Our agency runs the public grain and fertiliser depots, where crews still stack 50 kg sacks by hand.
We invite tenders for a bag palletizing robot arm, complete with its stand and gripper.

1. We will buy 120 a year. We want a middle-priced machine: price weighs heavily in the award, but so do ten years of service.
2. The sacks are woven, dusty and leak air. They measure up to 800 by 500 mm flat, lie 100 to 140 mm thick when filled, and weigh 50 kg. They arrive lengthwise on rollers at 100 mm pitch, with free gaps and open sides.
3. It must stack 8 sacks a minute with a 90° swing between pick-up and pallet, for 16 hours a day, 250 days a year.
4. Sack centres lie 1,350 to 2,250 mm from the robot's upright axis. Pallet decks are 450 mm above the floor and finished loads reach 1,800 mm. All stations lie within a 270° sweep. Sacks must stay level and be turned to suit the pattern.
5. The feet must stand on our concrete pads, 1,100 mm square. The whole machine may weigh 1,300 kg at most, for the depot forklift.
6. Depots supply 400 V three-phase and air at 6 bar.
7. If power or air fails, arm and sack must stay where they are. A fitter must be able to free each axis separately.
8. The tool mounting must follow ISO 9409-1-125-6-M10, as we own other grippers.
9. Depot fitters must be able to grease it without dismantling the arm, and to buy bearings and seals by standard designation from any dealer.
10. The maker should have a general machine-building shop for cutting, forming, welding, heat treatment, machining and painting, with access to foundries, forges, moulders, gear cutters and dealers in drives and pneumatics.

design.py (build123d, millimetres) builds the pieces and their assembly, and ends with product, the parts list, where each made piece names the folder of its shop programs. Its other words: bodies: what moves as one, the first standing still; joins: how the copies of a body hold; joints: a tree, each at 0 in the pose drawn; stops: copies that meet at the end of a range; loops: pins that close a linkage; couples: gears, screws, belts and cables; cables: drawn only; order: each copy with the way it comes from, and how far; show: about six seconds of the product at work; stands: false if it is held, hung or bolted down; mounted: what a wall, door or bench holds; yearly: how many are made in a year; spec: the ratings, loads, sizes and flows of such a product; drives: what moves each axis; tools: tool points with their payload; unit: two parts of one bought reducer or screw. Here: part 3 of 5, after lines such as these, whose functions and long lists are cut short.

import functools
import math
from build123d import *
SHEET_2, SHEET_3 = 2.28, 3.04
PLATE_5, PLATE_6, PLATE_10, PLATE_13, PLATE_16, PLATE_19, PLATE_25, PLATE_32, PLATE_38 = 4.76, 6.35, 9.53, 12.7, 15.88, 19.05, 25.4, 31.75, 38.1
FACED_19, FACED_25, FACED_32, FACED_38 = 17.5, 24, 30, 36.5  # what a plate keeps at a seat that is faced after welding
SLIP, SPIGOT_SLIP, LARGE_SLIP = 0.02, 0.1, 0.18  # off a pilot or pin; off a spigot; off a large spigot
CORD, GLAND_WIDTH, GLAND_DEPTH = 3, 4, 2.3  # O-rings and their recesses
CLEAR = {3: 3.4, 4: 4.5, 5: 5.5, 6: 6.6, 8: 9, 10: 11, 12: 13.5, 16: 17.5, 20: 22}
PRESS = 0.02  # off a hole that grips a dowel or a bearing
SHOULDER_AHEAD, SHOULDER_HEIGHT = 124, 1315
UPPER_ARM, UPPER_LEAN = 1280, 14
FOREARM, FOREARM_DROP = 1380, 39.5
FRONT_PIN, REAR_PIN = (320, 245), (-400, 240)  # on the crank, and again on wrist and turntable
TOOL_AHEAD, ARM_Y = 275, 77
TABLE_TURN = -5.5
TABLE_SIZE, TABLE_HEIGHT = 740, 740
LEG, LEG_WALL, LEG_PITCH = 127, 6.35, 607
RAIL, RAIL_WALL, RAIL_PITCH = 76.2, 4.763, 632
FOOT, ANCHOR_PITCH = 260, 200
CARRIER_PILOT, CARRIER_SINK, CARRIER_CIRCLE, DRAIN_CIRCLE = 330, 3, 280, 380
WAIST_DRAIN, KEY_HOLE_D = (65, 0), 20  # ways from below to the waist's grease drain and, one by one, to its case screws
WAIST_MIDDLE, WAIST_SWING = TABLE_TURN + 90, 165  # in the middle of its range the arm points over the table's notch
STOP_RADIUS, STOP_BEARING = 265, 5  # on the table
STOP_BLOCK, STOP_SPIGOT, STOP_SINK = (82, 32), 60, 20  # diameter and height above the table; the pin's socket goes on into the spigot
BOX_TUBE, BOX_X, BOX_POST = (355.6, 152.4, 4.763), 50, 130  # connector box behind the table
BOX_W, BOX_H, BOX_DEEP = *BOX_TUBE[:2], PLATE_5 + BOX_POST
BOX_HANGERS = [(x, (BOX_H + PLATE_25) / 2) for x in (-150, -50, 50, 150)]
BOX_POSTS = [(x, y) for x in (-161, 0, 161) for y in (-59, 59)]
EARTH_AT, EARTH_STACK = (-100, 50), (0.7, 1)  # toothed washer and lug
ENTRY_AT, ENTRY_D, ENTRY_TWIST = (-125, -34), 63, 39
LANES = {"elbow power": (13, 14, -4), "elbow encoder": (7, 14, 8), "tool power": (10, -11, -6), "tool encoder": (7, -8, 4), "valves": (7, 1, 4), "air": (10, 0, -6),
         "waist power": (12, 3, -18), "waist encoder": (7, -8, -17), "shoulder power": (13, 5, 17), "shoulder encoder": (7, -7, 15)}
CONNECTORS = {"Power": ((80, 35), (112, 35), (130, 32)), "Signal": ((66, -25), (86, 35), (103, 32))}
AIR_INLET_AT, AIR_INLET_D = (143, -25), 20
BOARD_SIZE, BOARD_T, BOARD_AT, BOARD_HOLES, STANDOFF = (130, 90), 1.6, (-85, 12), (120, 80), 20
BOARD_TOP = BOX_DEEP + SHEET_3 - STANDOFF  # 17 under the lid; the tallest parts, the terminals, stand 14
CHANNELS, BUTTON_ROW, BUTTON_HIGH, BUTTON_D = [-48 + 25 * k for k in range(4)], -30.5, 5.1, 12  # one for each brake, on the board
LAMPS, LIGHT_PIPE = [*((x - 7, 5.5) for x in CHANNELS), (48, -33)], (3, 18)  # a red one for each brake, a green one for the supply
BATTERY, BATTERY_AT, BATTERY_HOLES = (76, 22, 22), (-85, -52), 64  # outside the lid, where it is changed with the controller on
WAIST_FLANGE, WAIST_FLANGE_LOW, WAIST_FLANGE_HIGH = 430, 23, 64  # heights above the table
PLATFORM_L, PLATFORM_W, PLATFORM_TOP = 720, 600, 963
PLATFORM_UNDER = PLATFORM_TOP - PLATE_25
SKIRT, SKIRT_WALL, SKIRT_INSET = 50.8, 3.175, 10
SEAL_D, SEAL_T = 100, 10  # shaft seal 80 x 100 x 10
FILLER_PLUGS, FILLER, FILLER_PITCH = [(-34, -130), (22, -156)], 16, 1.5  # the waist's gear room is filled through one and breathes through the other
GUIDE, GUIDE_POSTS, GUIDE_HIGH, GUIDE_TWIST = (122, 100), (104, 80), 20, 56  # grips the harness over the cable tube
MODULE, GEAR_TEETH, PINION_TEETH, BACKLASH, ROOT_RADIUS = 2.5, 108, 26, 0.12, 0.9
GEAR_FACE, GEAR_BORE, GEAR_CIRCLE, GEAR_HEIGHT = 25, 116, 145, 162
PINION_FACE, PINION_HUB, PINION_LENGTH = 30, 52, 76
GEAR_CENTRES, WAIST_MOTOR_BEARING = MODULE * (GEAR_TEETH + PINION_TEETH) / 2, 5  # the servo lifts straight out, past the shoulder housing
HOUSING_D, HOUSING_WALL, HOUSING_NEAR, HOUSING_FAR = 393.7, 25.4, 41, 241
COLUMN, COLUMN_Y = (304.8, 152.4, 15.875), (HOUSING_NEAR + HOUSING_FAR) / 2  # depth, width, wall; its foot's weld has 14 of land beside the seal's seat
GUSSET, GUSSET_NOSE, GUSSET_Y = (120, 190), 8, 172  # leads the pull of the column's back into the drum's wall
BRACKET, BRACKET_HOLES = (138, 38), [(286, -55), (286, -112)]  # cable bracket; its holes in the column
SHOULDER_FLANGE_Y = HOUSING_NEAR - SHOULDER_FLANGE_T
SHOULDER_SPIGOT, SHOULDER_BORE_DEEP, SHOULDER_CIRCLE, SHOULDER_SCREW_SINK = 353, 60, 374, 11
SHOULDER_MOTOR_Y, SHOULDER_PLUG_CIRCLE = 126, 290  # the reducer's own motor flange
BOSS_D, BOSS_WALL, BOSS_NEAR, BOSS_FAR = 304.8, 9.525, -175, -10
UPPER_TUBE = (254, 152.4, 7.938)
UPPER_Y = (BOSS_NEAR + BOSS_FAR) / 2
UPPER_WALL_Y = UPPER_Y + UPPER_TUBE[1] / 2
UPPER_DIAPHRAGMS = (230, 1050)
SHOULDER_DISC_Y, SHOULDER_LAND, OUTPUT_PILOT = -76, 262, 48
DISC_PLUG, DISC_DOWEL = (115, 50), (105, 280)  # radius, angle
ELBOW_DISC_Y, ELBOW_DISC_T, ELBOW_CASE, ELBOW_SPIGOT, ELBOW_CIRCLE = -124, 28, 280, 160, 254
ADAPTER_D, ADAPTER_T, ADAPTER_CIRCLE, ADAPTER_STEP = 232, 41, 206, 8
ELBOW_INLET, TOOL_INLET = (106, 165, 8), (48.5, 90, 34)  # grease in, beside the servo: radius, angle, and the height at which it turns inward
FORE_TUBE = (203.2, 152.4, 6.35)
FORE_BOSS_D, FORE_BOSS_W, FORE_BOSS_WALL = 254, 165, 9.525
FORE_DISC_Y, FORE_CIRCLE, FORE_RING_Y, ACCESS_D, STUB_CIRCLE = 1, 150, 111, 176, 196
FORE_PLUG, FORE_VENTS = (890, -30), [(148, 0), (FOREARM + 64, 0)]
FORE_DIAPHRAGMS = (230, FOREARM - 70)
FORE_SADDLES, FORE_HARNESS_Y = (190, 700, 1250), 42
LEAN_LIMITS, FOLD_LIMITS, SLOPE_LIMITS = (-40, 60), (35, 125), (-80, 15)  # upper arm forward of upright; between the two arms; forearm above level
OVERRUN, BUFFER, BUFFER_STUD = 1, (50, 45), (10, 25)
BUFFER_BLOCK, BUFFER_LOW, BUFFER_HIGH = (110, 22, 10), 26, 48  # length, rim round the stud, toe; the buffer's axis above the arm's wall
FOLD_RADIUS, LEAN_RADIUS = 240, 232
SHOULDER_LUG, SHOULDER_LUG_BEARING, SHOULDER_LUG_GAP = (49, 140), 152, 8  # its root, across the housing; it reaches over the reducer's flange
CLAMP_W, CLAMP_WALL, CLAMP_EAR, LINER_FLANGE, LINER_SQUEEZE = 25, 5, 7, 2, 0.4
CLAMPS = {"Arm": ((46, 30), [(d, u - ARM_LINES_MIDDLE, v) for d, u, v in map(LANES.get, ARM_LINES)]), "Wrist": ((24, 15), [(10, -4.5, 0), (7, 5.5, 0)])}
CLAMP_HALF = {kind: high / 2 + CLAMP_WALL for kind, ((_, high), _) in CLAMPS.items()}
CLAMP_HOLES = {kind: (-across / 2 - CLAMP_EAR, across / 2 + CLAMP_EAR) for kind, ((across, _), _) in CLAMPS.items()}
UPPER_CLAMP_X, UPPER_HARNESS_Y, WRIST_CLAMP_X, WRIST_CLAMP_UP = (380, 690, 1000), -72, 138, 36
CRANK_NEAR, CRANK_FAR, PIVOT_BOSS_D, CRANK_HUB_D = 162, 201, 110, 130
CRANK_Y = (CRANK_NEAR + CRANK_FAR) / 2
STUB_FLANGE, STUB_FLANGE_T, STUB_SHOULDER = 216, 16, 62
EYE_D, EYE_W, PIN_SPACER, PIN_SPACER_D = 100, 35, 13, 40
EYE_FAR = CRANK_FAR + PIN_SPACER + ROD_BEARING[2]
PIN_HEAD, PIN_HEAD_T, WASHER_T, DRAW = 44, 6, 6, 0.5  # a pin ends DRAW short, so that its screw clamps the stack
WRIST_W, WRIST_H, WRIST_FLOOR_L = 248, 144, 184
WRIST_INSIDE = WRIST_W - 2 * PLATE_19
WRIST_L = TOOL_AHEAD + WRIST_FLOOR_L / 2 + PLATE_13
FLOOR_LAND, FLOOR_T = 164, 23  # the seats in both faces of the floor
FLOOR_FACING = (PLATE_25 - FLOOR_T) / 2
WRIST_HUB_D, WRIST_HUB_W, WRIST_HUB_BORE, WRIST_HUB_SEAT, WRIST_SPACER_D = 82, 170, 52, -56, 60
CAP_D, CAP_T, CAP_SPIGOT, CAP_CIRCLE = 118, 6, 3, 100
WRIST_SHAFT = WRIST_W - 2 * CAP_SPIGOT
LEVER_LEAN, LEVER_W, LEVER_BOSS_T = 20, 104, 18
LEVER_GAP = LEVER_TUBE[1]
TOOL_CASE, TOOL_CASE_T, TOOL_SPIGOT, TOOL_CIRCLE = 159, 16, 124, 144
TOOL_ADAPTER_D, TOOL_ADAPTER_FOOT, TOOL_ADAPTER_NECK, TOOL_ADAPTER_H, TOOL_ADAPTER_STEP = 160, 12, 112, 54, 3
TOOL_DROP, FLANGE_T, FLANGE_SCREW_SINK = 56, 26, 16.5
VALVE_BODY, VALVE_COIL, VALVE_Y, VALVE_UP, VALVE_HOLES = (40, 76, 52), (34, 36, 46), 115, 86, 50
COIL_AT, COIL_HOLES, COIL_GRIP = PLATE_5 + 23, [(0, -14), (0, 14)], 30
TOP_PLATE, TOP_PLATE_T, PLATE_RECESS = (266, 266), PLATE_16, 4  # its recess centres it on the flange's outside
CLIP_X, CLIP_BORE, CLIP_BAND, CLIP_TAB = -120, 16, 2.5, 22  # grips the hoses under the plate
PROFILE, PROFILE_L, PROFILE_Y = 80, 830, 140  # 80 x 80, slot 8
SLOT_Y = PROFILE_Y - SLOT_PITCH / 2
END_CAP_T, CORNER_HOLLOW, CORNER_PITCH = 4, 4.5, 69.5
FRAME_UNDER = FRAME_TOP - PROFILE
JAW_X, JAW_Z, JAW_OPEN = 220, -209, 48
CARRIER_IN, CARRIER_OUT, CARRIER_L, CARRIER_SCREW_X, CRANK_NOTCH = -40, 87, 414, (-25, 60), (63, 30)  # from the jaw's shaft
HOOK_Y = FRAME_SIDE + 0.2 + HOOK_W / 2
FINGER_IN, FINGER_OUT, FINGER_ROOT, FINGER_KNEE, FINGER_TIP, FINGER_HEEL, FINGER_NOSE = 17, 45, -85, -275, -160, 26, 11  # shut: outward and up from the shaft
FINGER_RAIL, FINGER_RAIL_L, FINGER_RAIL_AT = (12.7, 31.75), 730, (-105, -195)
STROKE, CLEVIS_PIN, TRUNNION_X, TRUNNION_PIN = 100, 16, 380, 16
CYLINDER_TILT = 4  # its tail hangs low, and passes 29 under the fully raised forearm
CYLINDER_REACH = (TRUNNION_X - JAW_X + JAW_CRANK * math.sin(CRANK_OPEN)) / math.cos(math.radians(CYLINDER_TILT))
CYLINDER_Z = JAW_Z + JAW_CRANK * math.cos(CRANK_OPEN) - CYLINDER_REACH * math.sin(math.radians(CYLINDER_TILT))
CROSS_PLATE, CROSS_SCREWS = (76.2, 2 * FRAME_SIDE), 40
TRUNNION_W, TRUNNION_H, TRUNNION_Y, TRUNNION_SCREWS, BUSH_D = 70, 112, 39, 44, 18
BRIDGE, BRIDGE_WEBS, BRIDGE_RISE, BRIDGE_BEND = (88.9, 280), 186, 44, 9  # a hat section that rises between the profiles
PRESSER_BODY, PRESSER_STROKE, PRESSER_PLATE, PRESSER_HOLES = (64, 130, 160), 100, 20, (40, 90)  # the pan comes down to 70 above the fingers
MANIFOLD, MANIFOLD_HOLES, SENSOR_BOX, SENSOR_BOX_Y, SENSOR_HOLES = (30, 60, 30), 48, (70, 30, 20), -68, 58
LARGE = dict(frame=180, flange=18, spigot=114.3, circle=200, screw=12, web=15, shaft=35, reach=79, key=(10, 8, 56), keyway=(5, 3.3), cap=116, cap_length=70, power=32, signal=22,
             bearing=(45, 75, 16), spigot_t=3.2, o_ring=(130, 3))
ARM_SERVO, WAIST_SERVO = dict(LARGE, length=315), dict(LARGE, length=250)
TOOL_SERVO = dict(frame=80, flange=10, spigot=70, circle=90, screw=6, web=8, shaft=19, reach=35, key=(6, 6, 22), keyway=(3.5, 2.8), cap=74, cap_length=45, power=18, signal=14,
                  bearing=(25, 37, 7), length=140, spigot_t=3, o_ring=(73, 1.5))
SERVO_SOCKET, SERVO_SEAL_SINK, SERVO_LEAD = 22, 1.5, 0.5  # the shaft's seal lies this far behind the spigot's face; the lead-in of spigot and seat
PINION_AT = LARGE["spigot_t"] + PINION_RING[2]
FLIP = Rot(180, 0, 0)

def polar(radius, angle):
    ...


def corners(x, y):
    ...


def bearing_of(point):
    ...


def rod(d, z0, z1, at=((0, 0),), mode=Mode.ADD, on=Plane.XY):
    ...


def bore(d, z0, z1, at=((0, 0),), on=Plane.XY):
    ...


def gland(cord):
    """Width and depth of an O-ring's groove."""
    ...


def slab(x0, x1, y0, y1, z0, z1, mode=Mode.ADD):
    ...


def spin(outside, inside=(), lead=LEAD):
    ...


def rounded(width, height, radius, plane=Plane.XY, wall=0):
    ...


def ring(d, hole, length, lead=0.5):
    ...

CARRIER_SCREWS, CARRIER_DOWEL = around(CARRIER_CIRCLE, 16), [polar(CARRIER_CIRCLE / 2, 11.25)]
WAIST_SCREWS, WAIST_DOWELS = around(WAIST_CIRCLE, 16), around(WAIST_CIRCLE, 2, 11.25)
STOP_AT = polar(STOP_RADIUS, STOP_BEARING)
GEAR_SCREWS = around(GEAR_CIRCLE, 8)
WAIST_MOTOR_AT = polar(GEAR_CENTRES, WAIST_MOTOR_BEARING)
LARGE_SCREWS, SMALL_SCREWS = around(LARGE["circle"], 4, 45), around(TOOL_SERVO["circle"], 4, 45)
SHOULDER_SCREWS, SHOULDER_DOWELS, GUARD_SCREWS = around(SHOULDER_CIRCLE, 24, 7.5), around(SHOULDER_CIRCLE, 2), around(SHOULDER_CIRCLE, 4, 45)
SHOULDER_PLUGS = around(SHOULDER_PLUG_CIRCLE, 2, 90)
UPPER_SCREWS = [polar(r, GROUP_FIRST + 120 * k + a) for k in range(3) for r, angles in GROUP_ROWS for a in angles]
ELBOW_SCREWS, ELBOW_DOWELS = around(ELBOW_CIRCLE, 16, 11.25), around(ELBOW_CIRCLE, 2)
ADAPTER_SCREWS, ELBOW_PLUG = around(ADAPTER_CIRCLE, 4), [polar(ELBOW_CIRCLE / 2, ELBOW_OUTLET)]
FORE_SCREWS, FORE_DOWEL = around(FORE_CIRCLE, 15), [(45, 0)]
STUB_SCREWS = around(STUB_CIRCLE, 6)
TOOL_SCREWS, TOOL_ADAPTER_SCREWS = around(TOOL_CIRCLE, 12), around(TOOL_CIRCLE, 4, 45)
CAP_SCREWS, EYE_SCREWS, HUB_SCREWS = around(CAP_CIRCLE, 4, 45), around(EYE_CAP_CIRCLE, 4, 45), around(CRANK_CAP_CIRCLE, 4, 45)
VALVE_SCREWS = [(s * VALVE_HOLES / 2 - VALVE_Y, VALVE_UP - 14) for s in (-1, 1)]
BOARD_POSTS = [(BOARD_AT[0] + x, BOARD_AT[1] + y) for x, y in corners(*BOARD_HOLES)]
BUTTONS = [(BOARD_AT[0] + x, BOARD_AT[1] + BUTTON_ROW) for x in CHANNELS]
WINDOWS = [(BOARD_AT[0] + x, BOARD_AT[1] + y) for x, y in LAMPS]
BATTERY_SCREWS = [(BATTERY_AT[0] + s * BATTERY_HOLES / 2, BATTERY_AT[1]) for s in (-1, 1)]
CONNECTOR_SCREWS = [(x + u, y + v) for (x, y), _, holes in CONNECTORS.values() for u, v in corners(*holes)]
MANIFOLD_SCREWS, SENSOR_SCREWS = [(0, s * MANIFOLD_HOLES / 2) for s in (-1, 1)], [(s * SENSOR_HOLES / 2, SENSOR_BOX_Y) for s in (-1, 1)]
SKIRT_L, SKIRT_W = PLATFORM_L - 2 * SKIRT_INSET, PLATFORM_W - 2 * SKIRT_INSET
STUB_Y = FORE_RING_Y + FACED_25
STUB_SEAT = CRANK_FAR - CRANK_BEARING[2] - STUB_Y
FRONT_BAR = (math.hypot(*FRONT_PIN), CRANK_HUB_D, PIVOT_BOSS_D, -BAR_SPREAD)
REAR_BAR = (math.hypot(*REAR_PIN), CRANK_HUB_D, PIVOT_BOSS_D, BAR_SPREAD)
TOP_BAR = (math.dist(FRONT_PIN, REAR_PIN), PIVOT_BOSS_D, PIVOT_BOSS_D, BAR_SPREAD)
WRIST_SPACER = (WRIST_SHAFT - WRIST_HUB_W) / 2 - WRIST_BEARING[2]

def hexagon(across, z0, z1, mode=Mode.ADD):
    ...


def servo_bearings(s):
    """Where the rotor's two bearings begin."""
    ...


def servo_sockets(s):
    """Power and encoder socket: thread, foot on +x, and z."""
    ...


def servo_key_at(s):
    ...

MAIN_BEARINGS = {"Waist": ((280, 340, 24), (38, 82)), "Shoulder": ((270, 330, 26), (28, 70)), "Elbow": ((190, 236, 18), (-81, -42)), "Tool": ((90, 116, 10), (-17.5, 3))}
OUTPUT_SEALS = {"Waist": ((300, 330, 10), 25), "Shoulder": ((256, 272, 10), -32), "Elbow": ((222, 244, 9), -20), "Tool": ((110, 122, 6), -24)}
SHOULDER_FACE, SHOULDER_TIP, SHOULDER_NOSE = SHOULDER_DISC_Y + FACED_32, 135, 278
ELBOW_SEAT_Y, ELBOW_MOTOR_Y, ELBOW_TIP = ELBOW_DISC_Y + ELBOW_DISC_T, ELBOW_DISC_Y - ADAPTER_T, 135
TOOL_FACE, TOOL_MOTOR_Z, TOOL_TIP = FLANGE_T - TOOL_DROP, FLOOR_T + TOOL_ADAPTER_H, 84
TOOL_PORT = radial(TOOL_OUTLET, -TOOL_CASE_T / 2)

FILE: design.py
def cable_entry():
    """A rubber disc that is squeezed into its hole and grips each cable in a way of its own."""
    with BuildPart() as part:
        spin([(ENTRY_D + 3, -4, 0), (ENTRY_D + 0.6, 0, PLATE_5), (ENTRY_D + 3, PLATE_5, PLATE_5 + 4)], lead=0.5)
        for d, *at in LANES.values():
            bore(d, -4, PLATE_5 + 4, [at])
    return part.part


def button_boot():
    """In the lid's coordinates; its stem ends just short of the switch."""
    tip = BOARD_TOP + BUTTON_HIGH + 0.3 - BOX_DEEP
    with BuildPart() as part:
        spin([(5, tip, -1.5), (BUTTON_D + 2, -1.5, 0), (BUTTON_D, 0, SHEET_3), (BUTTON_D + 2, SHEET_3, SHEET_3 + 3)], lead=0.5)
    return part.part


def light_pipe():
    d, length = LIGHT_PIPE
    with BuildPart() as part:
        spin([(d + 4 * PRESS, -length, 0), (d + 1, 0, 1)], lead=0.3)
    return part.part


def earth_lug():
    with BuildPart() as part:
        rod(12, 0, EARTH_STACK[1])
        slab(-3, 3, -12, 0, 0, EARTH_STACK[1])
        rod(6, 10, 22, [(0, 3)], on=Plane.XZ)
        bore(6.4, 0, EARTH_STACK[1])
    return part.part


CLIP_Z = -TOP_PLATE_T - CLIP_BAND - CLIP_BORE / 2


def hose_clip():
    """In the gripper's coordinates."""
    with BuildPart() as part:
        rod(CLIP_BORE + 2 * CLIP_BAND - 0.2, CLIP_X - 7.5, CLIP_X + 7.5, [(0, CLIP_Z)], on=Plane.YZ)
        slab(CLIP_X - 7.5, CLIP_X + 7.5, 0, CLIP_TAB + 8, -TOP_PLATE_T - 2, -TOP_PLATE_T)
        bore(CLIP_BORE, CLIP_X - 7.5, CLIP_X + 7.5, [(0, CLIP_Z)], Plane.YZ)
        bore(CLEAR[6], -TOP_PLATE_T - 2, -TOP_PLATE_T, [(CLIP_X, CLIP_TAB)])
    return part.part


def clamp_half(kind):
    """The lines run along z, and the two halves meet at y = 0."""
    holes, high = CLAMP_HOLES[kind], CLAMP_HALF[kind]
    with BuildPart() as part:
        extrude(rounded(2 * (holes[1] + CLAMP_EAR), CLAMP_W, 4, Plane.XZ), -high)
        with BuildSketch():
            SlotOverall(*CLAMPS[kind][0])
        extrude(amount=CLAMP_W, both=True, mode=Mode.SUBTRACT)
        bore(CLEAR[6], -high, 0, [(u, 0) for u in holes], Plane.XZ)
    return part.part


def clamp_liner(kind):
    """Drawn free, larger than the opening that squeezes it. It is slit to each way, so that lines go in with their plugs on; the slits are not drawn"""
    (across, high), ways = CLAMPS[kind]
    end = CLAMP_W / 2 + LINER_FLANGE
    with BuildPart() as part:
        for more, z0, z1 in ((LINER_FLANGE, -end, -CLAMP_W / 2), (LINER_SQUEEZE, -CLAMP_W / 2, CLAMP_W / 2), (LINER_FLANGE, CLAMP_W / 2, end)):
            with BuildSketch(Plane.XY.offset(z0)):
                SlotOverall(across + 2 * more, high + 2 * more)
            extrude(amount=z1 - z0)
        for d, *at in ways:
            bore(d, -end, end, [at])
    return part.part


def buffer():
    with BuildPart() as part:
        spin([(BUFFER_STUD[0], -BUFFER_STUD[1], 0), (BUFFER[0], 0, BUFFER[1])], lead=1)
    return part.part


def shim(outside, d, thickness):
    return ring(outside - 0.1, d + 0.1, thickness, 0)


def base_connector(kind):
    _, (long, wide), holes = CONNECTORS[kind]
    with BuildPart() as part:
        extrude(rounded(holes[0] + 10, wide + 8, 4), 8)
        extrude(rounded(long + 7, wide + 8, 4), 28)
        extrude(rounded(long - 2, wide - 1, 2), -16)
        extrude(rounded(long - 2, wide, 2, Plane.XY.offset(14)), 14, mode=Mode.SUBTRACT)
        slab(-4, 4, -wide / 2, 4.5 - wide / 2, 14, 28)
        bore(4, 0, 8, corners(*holes))
    return part.part


def air_inlet():
    with BuildPart() as part:
        rod(AIR_INLET_D, -22, 14)
        hexagon(24, 0, 6)
        bore(10, -22, 14)
    return part.part


def inlet_nut():
    with BuildPart() as part:
        hexagon(24, 0, 5)
        bore(AIR_INLET_D, 0, 5)
    return part.part


VALVE_PORTS = [(y - VALVE_Y, PLATE_5 + z) for y in (-11, 11) for z in (10, 30)]

def valve_block():
    """In the valve bracket's coordinates."""
    deep, wide, high = VALVE_BODY
    with BuildPart() as part:
        extrude(rounded(wide, high, 3, Plane((-VALVE_Y, VALVE_UP, PLATE_5))), deep)
        rod(13, -VALVE_UP - high / 2 - 14, -VALVE_UP, VALVE_PORTS, on=Plane.XZ)
        rod(13, -VALVE_UP, high / 2 + 16 - VALVE_UP, [(y - VALVE_Y, PLATE_5 + 26) for y in (-24, 0, 24)], on=Plane.XZ)
        bore(CLEAR[4], 0, 60, VALVE_SCREWS)
        rod(12, PLATE_5, PLATE_5 + deep + 8, [(y - VALVE_Y, VALVE_UP + 8) for y in (-18, 18)])
        rod(14, PLATE_5, PLATE_5 + deep + 10, [(-VALVE_Y, VALVE_UP + 8)])  # the knob of the presser's regulator
        rod(10, PLATE_5, PLATE_5 + deep + 6, [(-VALVE_Y, VALVE_UP - 14)])  # the hand valve that bleeds the cylinders
        for side in (-1, 1):
            bore(3, side * wide / 2 - VALVE_Y, side * (wide / 2 - 7) - VALVE_Y, [(VALVE_UP + v, COIL_AT) for _, v in COIL_HOLES], Plane.YZ)
    return part.part


def valve_coil():
    with BuildPart() as part:
        extrude(rounded(VALVE_COIL[0], VALVE_COIL[2], 4), VALVE_COIL[1])
        bore(CLEAR[3], 0, VALVE_COIL[1], COIL_HOLES)
        bore(6.2, COIL_GRIP, VALVE_COIL[1], COIL_HOLES)
    return part.part


MANIFOLD_PORT_Y, MANIFOLD_PORT_Z, FITTING = 9, 16, 14


def air_manifold():
    """Two galleries, each with an inlet on top and an outlet to either side."""
    wide, long, high = MANIFOLD
    ports = [(s * MANIFOLD_PORT_Y, MANIFOLD_PORT_Z) for s in (-1, 1)]
    with BuildPart() as part:
        extrude(rounded(wide, long, 2), high)
        rod(12, high, high + FITTING, [(0, y) for y, _ in ports])
        rod(12, -wide / 2 - FITTING, wide / 2 + FITTING, ports, on=Plane.YZ)
        bore(6, MANIFOLD_PORT_Z, high + FITTING, [(0, y) for y, _ in ports])
        bore(6, -wide, wide, ports, Plane.YZ)
        bore(CLEAR[4], 0, high, MANIFOLD_SCREWS)
    return part.part


SENSOR_PORTS = [(x, SENSOR_BOX_Y + y) for x, y in [*corners(28, 14), (0, 0)]]


def sensor_box():
    with BuildPart() as part:
        extrude(rounded(*SENSOR_BOX[:2], 4, Plane((0, SENSOR_BOX_Y, 0))), SENSOR_BOX[2])
        rod(10, 0, SENSOR_BOX[2] + FITTING, SENSOR_PORTS)
        bore(CLEAR[4], 0, SENSOR_BOX[2], SENSOR_SCREWS)
    return part.part


def encoder_battery():
    with BuildPart() as part:
        extrude(rounded(*BATTERY[:2], 4, Plane((*BATTERY_AT, 0))), BATTERY[2])
        bore(4, 0, 12, BATTERY_SCREWS)
    return part.part


def profile_cap():
    """Its four pegs grip in the corner hollows of the profile."""
    with BuildPart() as part:
        extrude(rounded(PROFILE, PROFILE, 3), END_CAP_T)
        with Locations(*((x, y, -4) for x, y in corners(CORNER_PITCH, CORNER_PITCH))):
            Box(CORNER_HOLLOW + 2 * PRESS, CORNER_HOLLOW + 2 * PRESS, 8)
    return part.part


def slot_nut():
    """Its face bears at z = 0 under the lips of a slot."""
    with BuildPart() as part:
        slab(-11, 11, -6.75, 6.75, -6, 0)
        slab(-11, 11, -4, 4, 0, 3)
        bore(8, -6, 3)
    return part.part


# Jaw cylinder: z along its rod from the trunnion, which lies along y.
CYLINDER_BORE, CYLINDER_ROD, BARREL_D, COVER_D = 63, 20, 69, 73
CYLINDER_BACK, CYLINDER_FRONT, PISTON_FRONT, PISTON_T = -155, 24, -16, 20
CYLINDER_PORT, CYLINDER_REAR_PORT, PORT = COVER_D / 2, CYLINDER_BACK + 11, 13.2  # G1/4
BARREL_END, COVER_THREAD, COVER_SPIGOT = CYLINDER_BACK + 24, 70, 10
COVER_DISH, COVER_HUB, COVER_RIB = (58, 2), 20, 6
END_LOCK = (20, 70)  # its housing's diameter and reach from the cylinder's axis; the latch inside is not drawn
# A reed switch lies over the piston's middle at each end of the stroke, on one of the barrel's two rails. Its screw stands to one side, in a slot.
REED_RAIL, REED_TURNS = 40, {"right": -45, "left": 45}
REED_BODY, REED_SHIFT, REED_HIGH, REED_OFFSET, REED_SLOT = (26, 14), 4, 5, 10, 6
REED_AT = [PISTON_FRONT - PISTON_T / 2 - travel for travel in (0, STROKE)]
REED_SCREWS = [REED_AT[0] - REED_OFFSET, REED_AT[1] + REED_OFFSET]


def cylinder_barrel():
    with BuildPart() as part:
        rod(BARREL_D, BARREL_END, 0)
        rod(COVER_D, BARREL_END, BARREL_END + COVER_SPIGOT + 2)
        extrude(rounded(2 * CYLINDER_PORT, 2 * TRUNNION_Y - 1, 8), 14, both=True)
        spin([(COVER_D, 0, CYLINDER_FRONT - 8), (40, CYLINDER_FRONT - 8, CYLINDER_FRONT)])
        rod(TRUNNION_PIN - 0.05, -TRUNNION_Y - PLATE_16, TRUNNION_Y + PLATE_16, on=Plane.XZ)
        for angle in REED_TURNS.values():
            rail = Plane((*polar(REED_RAIL, angle), BARREL_END / 2), x_dir=(0, 0, 1), z_dir=(*polar(1, angle), 0))
            extrude(rounded(-BARREL_END, REED_BODY[1], 1, rail), -7)
            bore(3, -7, 0, [(z - BARREL_END / 2, 0) for z in REED_SCREWS], rail)
        bore(CYLINDER_BORE, PISTON_FRONT - PISTON_T - STROKE, PISTON_FRONT)
        bore(CYLINDER_ROD + 0.1, PISTON_FRONT, CYLINDER_FRONT)
        bore(COVER_THREAD, BARREL_END, BARREL_END + COVER_SPIGOT)
        bore(PORT, CYLINDER_PORT - 10, CYLINDER_PORT, on=Plane.YZ)
    return part.part


def cylinder_cover():
    with BuildPart() as part:
        spin([(COVER_D, CYLINDER_BACK, BARREL_END)], lead=1)
        rod(COVER_THREAD, BARREL_END, BARREL_END + COVER_SPIGOT)
        with BuildSketch(Plane.XY.offset(CYLINDER_BACK)):
            Circle(COVER_DISH[0] / 2)
            Circle(COVER_HUB / 2, mode=Mode.SUBTRACT)
            with PolarLocations(COVER_D / 4, 3, 30):
                Rectangle(COVER_D / 2, COVER_RIB, mode=Mode.SUBTRACT)
        extrude(amount=COVER_DISH[1], mode=Mode.SUBTRACT)
        rod(18, 0, CYLINDER_PORT, [(0, CYLINDER_REAR_PORT)], on=Plane.YZ)
        rod(END_LOCK[0], -END_LOCK[1], -COVER_DISH[0] / 2 - 1, [(0, (CYLINDER_BACK + BARREL_END) / 2)], on=Plane.XZ)
        bore(PORT, CYLINDER_PORT - 10, CYLINDER_PORT, [(0, CYLINDER_REAR_PORT)], Plane.YZ)
        bore(CYLINDER_BORE, PISTON_FRONT - PISTON_T - STROKE, 0)
    return part.part


def cylinder_rod():
    with BuildPart() as part:
        rod(CYLINDER_BORE - 0.1, PISTON_FRONT - PISTON_T, PISTON_FRONT)
        rod(CYLINDER_ROD, PISTON_FRONT, CYLINDER_REACH - 64)
        hexagon(24, CYLINDER_REACH - 72, CYLINDER_REACH - 64)
        extrude(rounded(32, 32, 3, Plane.XY.offset(CYLINDER_REACH - 64)), 83)
        slab(-20, 20, -8.1, 8.1, CYLINDER_REACH - 32, CYLINDER_REACH + 20, Mode.SUBTRACT)
        bore(CLEVIS_PIN, -20, 20, [(0, CYLINDER_REACH)], Plane.XZ)
    return part.part


def speed_valve():
    with BuildPart() as part:
        rod(PORT, -8, 0)
        rod(18, 0, 24)
        rod(9, 24, 34)
        rod(14, 0, 26, [(0, 14)], on=Plane.YZ)
    return part.part


def reed_switch():
    with BuildPart() as part:
        extrude(rounded(*REED_BODY, 2, Plane((REED_SHIFT, 0, 0))), REED_HIGH)
        with BuildSketch(Plane((REED_OFFSET, 0, 0))):
            SlotCenterToCenter(REED_SLOT, CLEAR[3])
        extrude(amount=REED_HIGH, mode=Mode.SUBTRACT)
    return part.part


def clevis_pin():
    with BuildPart() as part:
        spin([(22, -20, -16), (CLEVIS_PIN - 0.04, -16, 16.1), (12, 16.1, 17.45), (CLEVIS_PIN - 0.04, 17.45, 21)], lead=0.3)
    return part.part


def e_clip():
    with BuildPart() as part:
        rod(23, 0, 1.3)
        bore(12, 0, 1.3)
        slab(0, 12, -5.2, 5.2, 0, 1.3, Mode.SUBTRACT)
    return part.part


# Presser, a guided cylinder of 40 bore: z down from its mounting face.
PRESSER_GUIDES, PRESSER_PORTS = [(0, -44), (0, 44)], (64, 114)
PRESSER_GROOVES, PRESSER_WINDOW, PRESSER_SIDE_HOLE = (-12, 12), (32, 7), 132


def presser_body():
    length = PRESSER_BODY[2]
    with BuildPart() as part:
        extrude(rounded(*PRESSER_BODY[:2], 4), length)
        bore(40, 20, 40 + PRESSER_STROKE)
        bore(16.1, 20, length)
        bore(20.1, 8, length, PRESSER_GUIDES)
        bore(8, 0, 18, corners(*PRESSER_HOLES))
        for x in PRESSER_GROOVES:
            slab(x - 2, x + 2, -PRESSER_BODY[1], 3 - PRESSER_BODY[1] / 2, 0, length, Mode.SUBTRACT)
        side = Plane.XZ.offset(-PRESSER_BODY[1] / 2)
        with BuildSketch(side):
            with Locations(*((x, PRESSER_PORTS[0]) for x in PRESSER_GROOVES)):
                SlotOverall(*PRESSER_WINDOW, rotation=90)
        extrude(amount=6, mode=Mode.SUBTRACT)
        bore(8, 0, 8, [(0, PRESSER_SIDE_HOLE)], side)
        bore(PORT, 10 - PRESSER_BODY[0] / 2, -PRESSER_BODY[0] / 2, [(0, z) for z in PRESSER_PORTS], Plane.YZ)
    return part.part


def presser_slide():
    length = PRESSER_BODY[2]
    with BuildPart() as part:
        rod(39.9, 20, 40)
        rod(16, 40, length + 6)
        rod(20, 12, length + 6, PRESSER_GUIDES)
        extrude(rounded(PRESSER_BODY[0] - 4, PRESSER_BODY[1] - 4, 4, Plane.XY.offset(length + 6)), PRESSER_PLATE - 6)
        bore(8, length + 6, length + PRESSER_PLATE, corners(*PRESSER_HOLES))
    return part.part


# ================================================================ frames
def along(z):
    return Pos(0, 0, z)


def turn(angle):
    return Rot(0, 0, angle)


def frame(origin, x_dir, z_dir):
    return Location(Plane(origin, x_dir=x_dir, z_dir=z_dir))


def pattern(place, points, z=0, flip=False):
    return [place * Pos(x, y, z) * (FLIP if flip else Location()) for x, y in points]


TO_X = Rot(0, 90, 0)  # lays a piece's z along x
TABLE = turn(TABLE_TURN)
TABLE_SIDES = [TABLE * turn(90 * k) for k in range(4)]
TABLE_FACE = TABLE * along(TABLE_HEIGHT)
STOP = TABLE_FACE * Pos(*STOP_AT)
FEET = [side * Pos(LEG_PITCH / 2, LEG_PITCH / 2) for side in TABLE_SIDES]
BOX = TABLE * frame((BOX_X, TABLE_SIZE / 2, TABLE_HEIGHT - PLATE_25 - BOX_H / 2), (-1, 0, 0), (0, 1, 0))
LID = BOX * along(BOX_DEEP)
BOX_ENTRY, GUIDE_ENTRY = BOX * Pos(*ENTRY_AT, PLATE_5) * turn(ENTRY_TWIST) * FLIP, along(PLATFORM_TOP + GUIDE_HIGH) * turn(GUIDE_TWIST)
WAIST = along(TABLE_HEIGHT)
CENTRE_GEAR = WAIST * turn(WAIST_MOTOR_BEARING)
WAIST_MOTOR = Pos(*WAIST_MOTOR_AT, PLATFORM_TOP + FACED_19) * FLIP
WAIST_ROTOR = WAIST_MOTOR * turn(180 - WAIST_MOTOR_BEARING + 180 / PINION_TEETH)

# In these frames x points ahead, y up and z across the arm, away from the viewer.
SHOULDER = frame((0, 0, 0), (-1, 0, 0), (0, 1, 0)) * Pos(SHOULDER_AHEAD, SHOULDER_HEIGHT)
DOWNWARD = SHOULDER * turn(-90)
UPPER = SHOULDER * turn(90 - UPPER_LEAN)
UPPER_HEAD = UPPER * Pos(UPPER_ARM, 0)
ELBOW = UPPER_HEAD * turn(UPPER_LEAN - 90)
FORE = ELBOW * turn(-FOREARM_DROP)
FORE_END = FORE * Pos(FOREARM, 0)
WRIST = FORE_END * turn(FOREARM_DROP)
SHOULDER_MOTOR = SHOULDER * along(SHOULDER_MOTOR_Y) * FLIP * turn(180)
ELBOW_MOTOR = UPPER_HEAD * along(ELBOW_MOTOR_Y) * turn(90)
ANCHOR, CRANK_REAR, CRANK_FRONT, LEVER = SHOULDER * Pos(*REAR_PIN), ELBOW * Pos(*REAR_PIN), ELBOW * Pos(*FRONT_PIN), WRIST * Pos(*FRONT_PIN)
REAR_LINK, FRONT_LINK = ANCHOR * turn(90 - UPPER_LEAN), CRANK_FRONT * turn(-FOREARM_DROP)
PINS = [("turntable", ANCHOR), ("crank", CRANK_REAR), ("crank", CRANK_FRONT), ("wrist", LEVER)]
EYES = [("rear rod", REAR_LINK), ("rear rod", REAR_LINK * Pos(UPPER_ARM, 0)), ("front rod", FRONT_LINK), ("front rod", FRONT_LINK * Pos(FOREARM, 0))]
WRIST_SIDES = [WRIST * along(ARM_Y) * side for side in (FLIP, Location())]
LEVER_NEAR = CRANK_FAR - PLATE_13
# Each buffer: its arm, the place on that arm's wall under its tip, which points along y, and its height above the wall.
BUFFERS = [("upper arm", UPPER * turn(SHOULDER_LUG_BEARING - 90 + LEAN_LIMITS[0] - OVERRUN) * Pos(LEAN_RADIUS, -PLATE_38 / 2, UPPER_WALL_Y), BUFFER_HIGH),
           ("upper arm", UPPER_HEAD * turn(180 + FOLD_LIMITS[0] - OVERRUN) * Pos(FOLD_RADIUS, -FORE_TUBE[0] / 2, UPPER_WALL_Y), BUFFER_HIGH),
           ("forearm", FORE * turn(bearing_of(FRONT_PIN) - SLOPE_LIMITS[1] - OVERRUN) * Pos(FRONT_BAR[0], -PIVOT_BOSS_D / 2, ARM_Y + FORE_TUBE[1] / 2), BUFFER_LOW)]
BUFFER_BLOCKS = [(body, tip * frame((-PLATE_38 / 2, -BUFFER[1], 0), (0, 1, 0), (1, 0, 0))) for body, tip, _ in BUFFERS]
# In a clamp's frame y points away from the wall that it is screwed to.
CLAMP_PLACES = {"Arm": [("upper arm", UPPER * Pos(x, UPPER_TUBE[0] / 2 + CLAMP_HALF["Arm"], UPPER_HARNESS_Y) * TO_X) for x in UPPER_CLAMP_X],
                "Wrist": [("wrist", side * Pos(WRIST_CLAMP_X, s * WRIST_CLAMP_UP, WRIST_INSIDE / 2 - CLAMP_HALF["Wrist"]) * Rot(-90, 0, 0)) for side, s in zip(WRIST_SIDES, (-1, 1))]}
VALVES = WRIST * Pos(WRIST_L, 0) * TO_X
COILS = [VALVES * Pos(s * VALVE_BODY[1] / 2 - VALVE_Y, VALVE_UP, COIL_AT) * Rot(0, 90 * s, 0) for s in (-1, 1)]

TOOL = Pos((WRIST * Pos(TOOL_AHEAD, FLOOR_FACING - WRIST_H / 2, ARM_Y)).position)
TOOL_MOTOR = TOOL * along(TOOL_MOTOR_Z) * FLIP
FLANGE = TOOL * along(-TOOL_DROP)
GRIPPER = FLANGE * along(PLATE_RECESS)
UNDERSIDE = FRAME_UNDER - PLATE_13
HALVES = {"right": GRIPPER, "left": GRIPPER * turn(180)}
SHAFTS = {name: half * frame((JAW_X, 0, JAW_Z), (1, 0, 0), (0, -1, 0)) for name, half in HALVES.items()}
JAWS = {name: shaft * turn(JAW_OPEN) for name, shaft in SHAFTS.items()}
SHAFT_ENDS = {name: [shaft, shaft * Rot(0, 180, 0)] for name, shaft in SHAFTS.items()}
RAILS = {name: [jaw * Pos(FINGER_OUT, up) * TO_X for up in FINGER_RAIL_AT] for name, jaw in JAWS.items()}
CYLINDERS = {name: half * Pos(TRUNNION_X, 0, CYLINDER_Z) * Rot(0, CYLINDER_TILT, 0) * frame((0, 0, 0), (0, 0, 1), (-1, 0, 0)) for name, half in HALVES.items()}
REAR_PORT_TURN = 90  # the cylinder is ordered with its rear port sideways and its end lock below, clear of the raised forearm
CLEVISES = {name: cylinder * along(CYLINDER_REACH) * Rot(90, 0, 180) for name, cylinder in CYLINDERS.items()}
CHEEKS = [half * Pos(TRUNNION_X, 0, CYLINDER_Z) * turn(a) * frame((0, -TRUNNION_Y, 0), (1, 0, 0), (0, -1, 0)) for half in HALVES.values() for a in (0, 180)]
HOOKS = [half * Pos(JAW_X, 0, FRAME_UNDER) * turn(a) * Pos(0, HOOK_Y) for half in HALVES.values() for a in (0, 180)]
BRIDGE_UNDER, BRIDGE_Z = FRAME_UNDER - PLATE_6, FRAME_UNDER + BRIDGE_RISE
PRESSER, BRIDGE_TOP = GRIPPER * along(BRIDGE_Z - PLATE_6) * FLIP, GRIPPER * along(BRIDGE_Z)
PAN_Z = BRIDGE_Z - PLATE_6 - PRESSER_BODY[2] - PRESSER_PLATE - SHEET_2
UNDER_SCREWS = {name: [(x, y) for x in xs for y in (-SLOT_Y, SLOT_Y)] for name, xs in
                dict(carrier=[s * (JAW_X + x) for s in (-1, 1) for x in CARRIER_SCREW_X], cross=[s * (TRUNNION_X + k * CROSS_SCREWS / 2) for s in (-1, 1) for k in (-1, 1)], bridge=(0,)).items()}
# Each servo: its sizes, the body that carries it, its place, its rotor's body and place.
SERVOS = {"waist": (WAIST_SERVO, "turntable", WAIST_MOTOR, "waist rotor", WAIST_ROTOR), "shoulder": (ARM_SERVO, "turntable", SHOULDER_MOTOR, "shoulder rotor", SHOULDER_MOTOR),
          "elbow": (ARM_SERVO, "upper arm", ELBOW_MOTOR, "elbow rotor", ELBOW_MOTOR), "tool": (TOOL_SERVO, "wrist", TOOL_MOTOR, "tool rotor", TOOL_MOTOR)}
SERVO_KINDS = {"Waist servo": ("waist",), "Arm servo": ("shoulder", "elbow"), "Tool servo": ("tool",)}
# Each reducer: its place, and the bodies of its case and its carrier.
REDUCERS = {"Waist": (WAIST, "turntable", "table"), "Shoulder": (SHOULDER, "turntable", "upper arm"), "Elbow": (UPPER_HEAD, "upper arm", "forearm"), "Tool": (TOOL, "wrist", "gripper")}
LARGE_AXES, PLUG_TURN = ("waist", "shoulder", "elbow"), dict(waist=180, shoulder=-90, elbow=90, tool=0)


def on(body, *places):
    return [(body, place) for place in places]


def each_jaw(body, places):
    return [(body.format(name), place) for name in HALVES for place in places(name)]


def socket_place(axis, k):
    sizes, _, place, *_ = SERVOS[axis]
    thread, foot, z = servo_sockets(sizes)[k]
    return place * Pos(foot + SERVO_SOCKET - 10, 0, z) * TO_X * turn(PLUG_TURN[axis])


def key_place(axis):
    sizes, *_, place = SERVOS[axis]
    return place * Pos(sizes["shaft"] / 2 - sizes["keyway"][0], 0, servo_key_at(sizes))


def input_screw_place(axis):
    sizes, *_, place = SERVOS[axis]
    return place * along(sizes["reach"] + sizes["web"])


RECESS = GLAND_DEPTH / 2
DRUM_RING_Z = TABLE_HEIGHT + WAIST_FLANGE_HIGH
ELBOW_ADAPTER, TOOL_ADAPTER = UPPER_HEAD * along(ELBOW_DISC_Y) * FLIP, TOOL * along(FLOOR_T)
# Each reducer is greased from its motor's side and lets the old grease out beyond its gears. A straight key reaches every plug on the finished robot.
GREASE_PLUGS = {
    "waist out": on("table", *pattern(TABLE_FACE, [WAIST_DRAIN], -CARRIER_SINK, True)),
    "shoulder in": on("turntable", *pattern(SHOULDER, SHOULDER_PLUGS, SHOULDER_MOTOR_Y)), "shoulder out": on("upper arm", *pattern(UPPER, [polar(*DISC_PLUG)], SHOULDER_FACE, True)),
    "elbow in": on("upper arm", ELBOW_ADAPTER * Pos(*polar(*ELBOW_INLET[:2]), ADAPTER_T)), "elbow out": on("upper arm", *pattern(UPPER_HEAD, ELBOW_PLUG, ELBOW_SEAT_Y, True)),
    "tool in": on("wrist", TOOL_ADAPTER * Pos(*polar(*TOOL_INLET[:2]), TOOL_ADAPTER_H)), "tool out": on("wrist", TOOL * Location(TOOL_PORT) * along(TOOL_CASE / 2 - 0.5)),
}
# Every piece's copies: the body that each belongs to, and its place.
PLACES = {
    "Table top": on("table", TABLE_FACE * along(-PLATE_25)),
    "Table leg": on("table", *(foot * along(PLATE_19) * Rot(0, -90, 0) for foot in FEET)),
    "Table rail": on("table", *(side * Pos(0, RAIL_PITCH / 2, TABLE_HEIGHT - PLATE_25 - RAIL / 2) for side in TABLE_SIDES)),
    "Table foot": on("table", *FEET),
    "Stop block": on("table", STOP),
    "Stop pin": on("table", STOP * along(-STOP_SINK)),
    "Stop sleeve": on("table", STOP * along(STOP_BLOCK[1])),
    "Stop screw": on("table", STOP * along(-PLATE_25) * FLIP),
    "Floor anchor": on("table", *(p for foot in FEET for p in pattern(foot, corners(ANCHOR_PITCH, ANCHOR_PITCH)[1:3]))),
    "Cable tube": on("table", TABLE_FACE * along(-CARRIER_SINK)),
    "Tube O-ring": on("table", TABLE_FACE * along(RECESS - CARRIER_SINK)),
    "Box back": on("table", BOX),
    "Box wall": on("table", BOX * along(PLATE_5)),
    "Box screw": on("table", *pattern(BOX, BOX_HANGERS, PLATE_5 + EARTH_STACK[0])),
    "Box post": on("table", *pattern(BOX, BOX_POSTS, PLATE_5)),
    "Post screw": on("table", *pattern(BOX, BOX_POSTS, flip=True)),
    "Cable entry": on("table", BOX_ENTRY) + on("turntable", GUIDE_ENTRY),
    "Earth washer": on("table", *pattern(BOX, [EARTH_AT, *BOX_HANGERS], PLATE_5)),
    "Earth lug": on("table", BOX * Pos(*EARTH_AT, PLATE_5 + EARTH_STACK[0])),
    "Earth screw": on("table", BOX * Pos(*EARTH_AT, PLATE_5 + sum(EARTH_STACK))),
    "Board standoff": on("table", *pattern(LID, BOARD_POSTS, SHEET_3, True)),
    "Brake board": on("table", BOX * Pos(*BOARD_AT, BOARD_TOP - BOARD_T)),
    "Board screw": on("table", *pattern(BOX, BOARD_POSTS, BOARD_TOP - BOARD_T, True)),
    "Light pipe": on("table", *pattern(LID, WINDOWS, SHEET_3)),
    "Button boot": on("table", *pattern(LID, BUTTONS)),
    "Encoder battery": on("table", LID * along(SHEET_3)),
    "Battery screw": on("table", *pattern(LID, BATTERY_SCREWS, flip=True)),
    "Box lid": on("table", LID),
    "Lid gasket": on("table", LID),
    "Lid screw": on("table", *pattern(LID, BOX_POSTS, SHEET_3)),
    **{f"{kind} connector": on("table", LID * Pos(*at, SHEET_3)) for kind, (at, *_) in CONNECTORS.items()},
    "Connector screw": on("table", *pattern(LID, CONNECTOR_SCREWS, flip=True)),
    "Air inlet": on("table", LID * Pos(*AIR_INLET_AT, SHEET_3)),
    "Inlet nut": on("table", LID * Pos(*AIR_INLET_AT) * FLIP),

    "Waist carrier": on("table", TABLE_FACE),
    "Waist carrier screw": on("table", *pattern(TABLE_FACE, CARRIER_SCREWS, -PLATE_25, True)),
    "Waist carrier dowel": on("table", *pattern(TABLE_FACE, CARRIER_DOWEL, -18)),
    "Waist case": on("turntable", WAIST),
    "Waist case screw": on("turntable", *pattern(WAIST, WAIST_SCREWS, WAIST_FLANGE_LOW, True)),
    "Waist case dowel": on("turntable", *pattern(WAIST, WAIST_DOWELS, WAIST_FLANGE_HIGH - 15)),
    "Waist O-ring": on("turntable", along(DRUM_RING_Z + RECESS)),
    "Waist input": on("centre gear", CENTRE_GEAR),
    "Centre gear": on("centre gear", CENTRE_GEAR * along(GEAR_HEIGHT)),
    "Gear screw": on("centre gear", *pattern(CENTRE_GEAR, GEAR_SCREWS, GEAR_HEIGHT + GEAR_FACE)),
    "Pinion ring": on("waist rotor", WAIST_ROTOR * along(LARGE["spigot_t"])),
    "Waist pinion": on("waist rotor", WAIST_ROTOR * along(PINION_AT)),
    "Pinion screw": on("waist rotor", WAIST_ROTOR * along(PINION_AT + PINION_LENGTH + WASHER_T)),
    "Drum ring": on("turntable", along(DRUM_RING_Z)),
    "Stop lug": on("turntable", TABLE * turn(STOP_BEARING + 180 - WAIST_MIDDLE) * along(DRUM_RING_Z + (FACED_38 - PLATE_19) / 2)),
    "Drum shell": on("turntable", along(DRUM_RING_Z + FACED_38)),
    "Platform": on("turntable", along(PLATFORM_UNDER)),
    "Long skirt": on("turntable", *(turn(a) * Pos(0, (SKIRT_W - SKIRT) / 2, PLATFORM_UNDER - SKIRT / 2) for a in (0, 180))),
    "Short skirt": on("turntable", *(turn(a) * Pos(0, (SKIRT_L - SKIRT) / 2, PLATFORM_UNDER - SKIRT / 2) for a in (90, 270))),
    "Motor plate": on("turntable", Pos(*WAIST_MOTOR_AT, PLATFORM_TOP)),
    "Shaft seal": on("turntable", along(PLATFORM_TOP - SEAL_T)),
    "Filler plug": on("turntable", *pattern(along(PLATFORM_TOP), FILLER_PLUGS)),
    "Grease plug": [plug for plugs in GREASE_PLUGS.values() for plug in plugs],
    "Guide spacer": on("turntable", *pattern(along(PLATFORM_TOP), corners(*GUIDE_POSTS))),
    "Cable guide": on("turntable", along(PLATFORM_TOP + GUIDE_HIGH)),
    "Guide screw": on("turntable", *pattern(along(PLATFORM_TOP + GUIDE_HIGH), corners(*GUIDE_POSTS), PLATE_5)),
    "Column": on("turntable", DOWNWARD * along(COLUMN_Y)),
    "Column gusset": on("turntable", frame((COLUMN[0] / 2 - SHOULDER_AHEAD, GUSSET_Y + PLATE_16 / 2, PLATFORM_TOP), (1, 0, 0), (0, -1, 0))),
    "Cable bracket": on("turntable", DOWNWARD * along(COLUMN_Y - COLUMN[1] / 2 - PLATE_6)),
    "Bracket screw": on("turntable", *pattern(DOWNWARD, BRACKET_HOLES, COLUMN_Y - COLUMN[1] / 2 - PLATE_6, True)),
    "Shoulder housing": on("turntable", SHOULDER * along(HOUSING_NEAR)),
    "Shoulder lug": on("turntable", SHOULDER * turn(SHOULDER_LUG_BEARING) * Rot(90, 0, 0) * along(-PLATE_38 / 2)),
    "Anchor arm": on("turntable", SHOULDER * turn(bearing_of(REAR_PIN)) * along(CRANK_Y - PLATE_25 / 2)),

    **{f"{kind} {part}": [(SERVOS[axis][1], SERVOS[axis][2]) for axis in axes] for kind, axes in SERVO_KINDS.items() for part in ("frame", "stator", "brake", "encoder")},
    **{f"{kind} rotor": [SERVOS[axis][3:] for axis in axes] for kind, axes in SERVO_KINDS.items()},
    **{f"{kind} bearing {race}": [(SERVOS[axis][k], SERVOS[axis][2] * along(z)) for axis in axes for z in servo_bearings(SERVOS[axis][0])]
       for kind, axes in SERVO_KINDS.items() for race, k in (("outer", 1), ("inner", 3))},
    **{f"{name} main bearing {race}": on(body, *(place * along(z) for z in MAIN_BEARINGS[name][1]))
       for name, (place, *bodies) in REDUCERS.items() for race, body in zip(("outer", "inner"), bodies)},
    **{f"{name} output seal": on(case, place * along(OUTPUT_SEALS[name][1])) for name, (place, case, _) in REDUCERS.items()},
    "Servo key": [(SERVOS[axis][3], key_place(axis)) for axis in LARGE_AXES],
    "Servo O-ring": [(SERVOS[axis][1], SERVOS[axis][2] * along(RECESS)) for axis in LARGE_AXES],
    "Servo screw": [(SERVOS[axis][1], p) for axis in LARGE_AXES for p in pattern(SERVOS[axis][2], LARGE_SCREWS, -LARGE["flange"], True)],
    "Input screw": [(SERVOS[axis][3], input_screw_place(axis)) for axis in LARGE_AXES[1:]],
    "Power plug": [(SERVOS[axis][1], socket_place(axis, 0)) for axis in LARGE_AXES],
    "Encoder plug": [(SERVOS[axis][1], socket_place(axis, 1)) for axis in LARGE_AXES],

    "Shoulder case": on("turntable", SHOULDER),
    "Shoulder case screw": on("turntable", *pattern(SHOULDER, SHOULDER_SCREWS, SHOULDER_FLANGE_Y + SHOULDER_SCREW_SINK, True)),
    "Shoulder case dowel": on("turntable", *pattern(SHOULDER, SHOULDER_DOWELS, HOUSING_NEAR - 15)),
    "Guard ring": on("turntable", SHOULDER * along(SHOULDER_FLANGE_Y - SHEET_3)),

    "Guard screw": on("turntable", *pattern(SHOULDER, GUARD_SCREWS, SHOULDER_FLANGE_Y - SHEET_3, True)),
    "Shoulder input": on("shoulder rotor", SHOULDER_MOTOR),
    "Shoulder carrier": on("upper arm", UPPER),
    "Shoulder carrier screw": on("upper arm", *pattern(UPPER, UPPER_SCREWS, SHOULDER_DISC_Y, True)),
    "Shoulder carrier dowel": on("upper arm", *pattern(UPPER, [polar(*DISC_DOWEL)], SHOULDER_FACE - 15)),
    "Upper arm tube": on("upper arm", UPPER * along(UPPER_Y)),
    "Upper diaphragm": on("upper arm", *(UPPER * Pos(x, 0, UPPER_Y) * TO_X * turn(90) for x in UPPER_DIAPHRAGMS)),
    "Shoulder boss": on("upper arm", UPPER * along(BOSS_NEAR)),
    "Arm boss": on("upper arm", UPPER_HEAD * along(BOSS_NEAR)),
    "Shoulder disc": on("upper arm", UPPER * along(SHOULDER_DISC_Y)),
    "Elbow disc": on("upper arm", UPPER_HEAD * along(ELBOW_DISC_Y)),
    "High buffer block": BUFFER_BLOCKS[:2],
    "Low buffer block": BUFFER_BLOCKS[2:],
    "Buffer": [(body, tip * Pos(0, -BUFFER[1], high) * Rot(-90, 0, 0)) for body, tip, high in BUFFERS],
    **{f"{kind} clamp half": [(body, place * turn(a)) for a in (180, 0) for body, place in places] for kind, places in CLAMP_PLACES.items()},
    **{f"{kind} clamp liner": places for kind, places in CLAMP_PLACES.items()},
    **{f"{kind} clamp screw": [(body, place * Pos(u, CLAMP_HALF[kind]) * Rot(-90, 0, 0)) for body, place in places for u in CLAMP_HOLES[kind]] for kind, places in CLAMP_PLACES.items()},
    "Cable saddle": on("forearm", *(FORE * Pos(x, FORE_TUBE[0] / 2, FORE_HARNESS_Y) * Rot(-90, 0, 0) for x in FORE_SADDLES)),

    "Elbow case": on("upper arm", UPPER_HEAD),
    "Elbow case screw": on("upper arm", *pattern(UPPER_HEAD, ELBOW_SCREWS, ELBOW_DISC_Y, True)),
    "Elbow case dowel": on("upper arm", *pattern(UPPER_HEAD, ELBOW_DOWELS, ELBOW_SEAT_Y - 15)),
    "Elbow O-ring": on("upper arm", UPPER_HEAD * along(ELBOW_SEAT_Y - RECESS), UPPER_HEAD * along(ELBOW_DISC_Y + RECESS)),
    "Elbow adapter": on("upper arm", ELBOW_ADAPTER),
    "Elbow adapter screw": on("upper arm", *pattern(UPPER_HEAD, ADAPTER_SCREWS, ELBOW_MOTOR_Y + 11, True)),
    "Elbow input": on("elbow rotor", ELBOW_MOTOR),
    "Elbow carrier": on("forearm", FORE),
    "Elbow carrier screw": on("forearm", *pattern(FORE, FORE_SCREWS, FORE_DISC_Y + FACED_25)),
    "Elbow carrier dowel": on("forearm", *pattern(FORE, FORE_DOWEL, FORE_DISC_Y - 15)),
    "Forearm tube": on("forearm", FORE * along(ARM_Y)),
    "Forearm diaphragm": on("forearm", *(FORE * Pos(x, 0, ARM_Y) * TO_X * turn(90) for x in FORE_DIAPHRAGMS)),
    "Forearm nose": on("forearm", FORE * along(ARM_Y)),
    "Forearm boss": on("forearm", FORE * along(ARM_Y - FORE_BOSS_W / 2)),
    "Forearm disc": on("forearm", FORE * along(FORE_DISC_Y)),
    "Forearm ring": on("forearm", FORE * along(FORE_RING_Y)),
    "Forearm plug": on("forearm", *(FORE * Pos(*FORE_PLUG, ARM_Y) * side * along(FORE_TUBE[1] / 2) for side in (FLIP, Location()))),
    "Wrist hub": on("forearm", FORE_END * along(ARM_Y)),
    "Crank stub": on("forearm", FORE * along(STUB_Y)),
    "Stub screw": on("forearm", *pattern(FORE, STUB_SCREWS, STUB_Y + STUB_FLANGE_T - 8.5)),
    "Crank bearing inner": on("forearm", FORE * along(STUB_Y + STUB_SEAT)),
    "Stub washer": on("forearm", FORE * along(CRANK_FAR)),
    "Stub end screw": on("forearm", FORE * along(CRANK_FAR + WASHER_T)),

    "Crank hub": on("crank", ELBOW * along(CRANK_NEAR)),
    "Crank bearing outer": on("crank", ELBOW * along(STUB_Y + STUB_SEAT)),
    "Crank cap": on("crank", ELBOW * along(CRANK_FAR)),
    "Crank front bar": on("crank", ELBOW * turn(bearing_of(FRONT_PIN)) * Pos(0, FRONT_BAR[3], CRANK_Y)),
    "Crank rear bar": on("crank", ELBOW * turn(bearing_of(REAR_PIN)) * Pos(0, REAR_BAR[3], CRANK_Y)),
    "Crank top bar": on("crank", CRANK_REAR * turn(bearing_of((FRONT_PIN[0] - REAR_PIN[0], FRONT_PIN[1] - REAR_PIN[1]))) * Pos(0, TOP_BAR[3], CRANK_Y)),
    "Crank gusset": on("crank", ELBOW * along(CRANK_Y - PLATE_6 / 2)),
    "Pivot boss": [(body, pin * along(CRANK_NEAR)) for body, pin in PINS[:3]],
    "Rod pin": [(body, pin * along(CRANK_NEAR)) for body, pin in PINS[:3]],
    "Lever pin": on("wrist", LEVER * along(LEVER_NEAR - LEVER_BOSS_T)),
    "Pin spacer": [(body, pin * along(CRANK_FAR)) for body, pin in PINS] + on("wrist", LEVER * along(EYE_FAR)),
    "Lever shim": on("wrist", LEVER * along(EYE_FAR + PIN_SPACER)),
    "Pin washer": [(body, pin * along(EYE_FAR)) for body, pin in PINS[:3]] + on("wrist", LEVER * along(CRANK_FAR + LEVER_GAP + PLATE_13))
                  + on("waist rotor", WAIST_ROTOR * along(PINION_AT + PINION_LENGTH)),
    "Pin screw": [(body, pin * along(EYE_FAR + WASHER_T)) for body, pin in PINS[:3]] + on("wrist", LEVER * along(CRANK_FAR + LEVER_GAP + PLATE_13 + WASHER_T)),
    "Rod bearing inner": [(body, pin * along(CRANK_FAR + PIN_SPACER)) for body, pin in PINS],
    "Rod bearing outer": [(body, eye * along(CRANK_FAR + PIN_SPACER)) for body, eye in EYES],
    "Rod eye": [(body, eye * along(EYE_FAR - EYE_W)) for body, eye in EYES],
    "Eye cap": [(body, eye * along(EYE_FAR)) for body, eye in EYES],
    "Cap screw": [(body, p) for body, eye in EYES for p in pattern(eye, EYE_SCREWS, EYE_FAR + PLATE_5)] + on("crank", *pattern(ELBOW, HUB_SCREWS, CRANK_FAR + PLATE_5)),
    "Rear rod tube": on("rear rod", REAR_LINK * along(EYE_FAR - EYE_W / 2)),
    "Front rod tube": on("front rod", FRONT_LINK * along(EYE_FAR - EYE_W / 2)),

    "Wrist side": on("wrist", *(side * along(WRIST_INSIDE / 2) for side in WRIST_SIDES)),
    "Wrist wall": on("wrist", *(WRIST * Pos(x, 0, ARM_Y) * TO_X for x in (WRIST_L - PLATE_13, TOOL_AHEAD - WRIST_FLOOR_L / 2 - PLATE_13))),
    "Wrist floor": on("wrist", TOOL * turn(90)),
    "Wrist lever": on("wrist", LEVER * along(LEVER_NEAR), LEVER * along(CRANK_FAR + LEVER_GAP)),
    "Lever tube": on("wrist", LEVER * along(CRANK_FAR + LEVER_GAP / 2) * turn(-90 - LEVER_LEAN)),
    "Lever boss": on("wrist", LEVER * along(LEVER_NEAR - LEVER_BOSS_T)),
    "Valve bracket": on("wrist", VALVES),
    "Valve block": on("wrist", VALVES),
    "Valve coil": on("wrist", *COILS),
    "Coil screw": on("wrist", *(p for coil in COILS for p in pattern(coil, COIL_HOLES, COIL_GRIP))),
    "Valve screw": on("wrist", *pattern(VALVES, VALVE_SCREWS, PLATE_5 + VALVE_BODY[0])),
    "Wrist shaft": on("forearm", FORE_END * along(ARM_Y)),
    "Shaft set screw": on("forearm", FORE_END * Pos((WRIST_HUB_BORE - SLIP) / 2 + 16, 0, ARM_Y) * TO_X),
    "Wrist spacer": on("forearm", *(side * along(WRIST_HUB_W / 2) for side in WRIST_SIDES)),
    "Wrist bearing inner": on("forearm", *(side * along(WRIST_HUB_W / 2 + WRIST_SPACER) for side in WRIST_SIDES)),
    "Wrist bearing outer": on("wrist", *(side * along(WRIST_HUB_W / 2 + WRIST_SPACER) for side in WRIST_SIDES)),
    "Wrist shim": on("wrist", *(side * along(WRIST_SHAFT / 2) for side in WRIST_SIDES)),
    "Wrist cap": on("wrist", *(side * along(WRIST_W / 2) for side in WRIST_SIDES)),
    "Wrist cap screw": on("wrist", *(p for side in WRIST_SIDES for p in pattern(side, CAP_SCREWS, WRIST_W / 2 + CAP_T))),

    "Tool case": on("wrist", TOOL),
    "Tool case screw": on("wrist", *pattern(TOOL, TOOL_SCREWS, -TOOL_CASE_T, True)),
    "Tool O-ring": on("wrist", TOOL * along(RECESS), TOOL_ADAPTER * along(-RECESS)),
    "Tool adapter": on("wrist", TOOL_ADAPTER),
    "Tool adapter screw": on("wrist", *pattern(TOOL_ADAPTER, TOOL_ADAPTER_SCREWS, TOOL_ADAPTER_FOOT)),
    "Tool servo key": on("tool rotor", key_place("tool")),
    "Tool servo O-ring": on("wrist", TOOL_MOTOR * along(gland(TOOL_SERVO["o_ring"][1])[1] / 2)),
    "Tool servo screw": on("wrist", *pattern(TOOL_MOTOR, SMALL_SCREWS, -TOOL_SERVO["flange"], True)),
    "Tool power plug": on("wrist", socket_place("tool", 0)),
    "Tool encoder plug": on("wrist", socket_place("tool", 1)),
    "Tool input": on("tool rotor", TOOL_MOTOR),
    "Tool input screw": on("tool rotor", input_screw_place("tool")),
    "Tool carrier": on("gripper", TOOL),
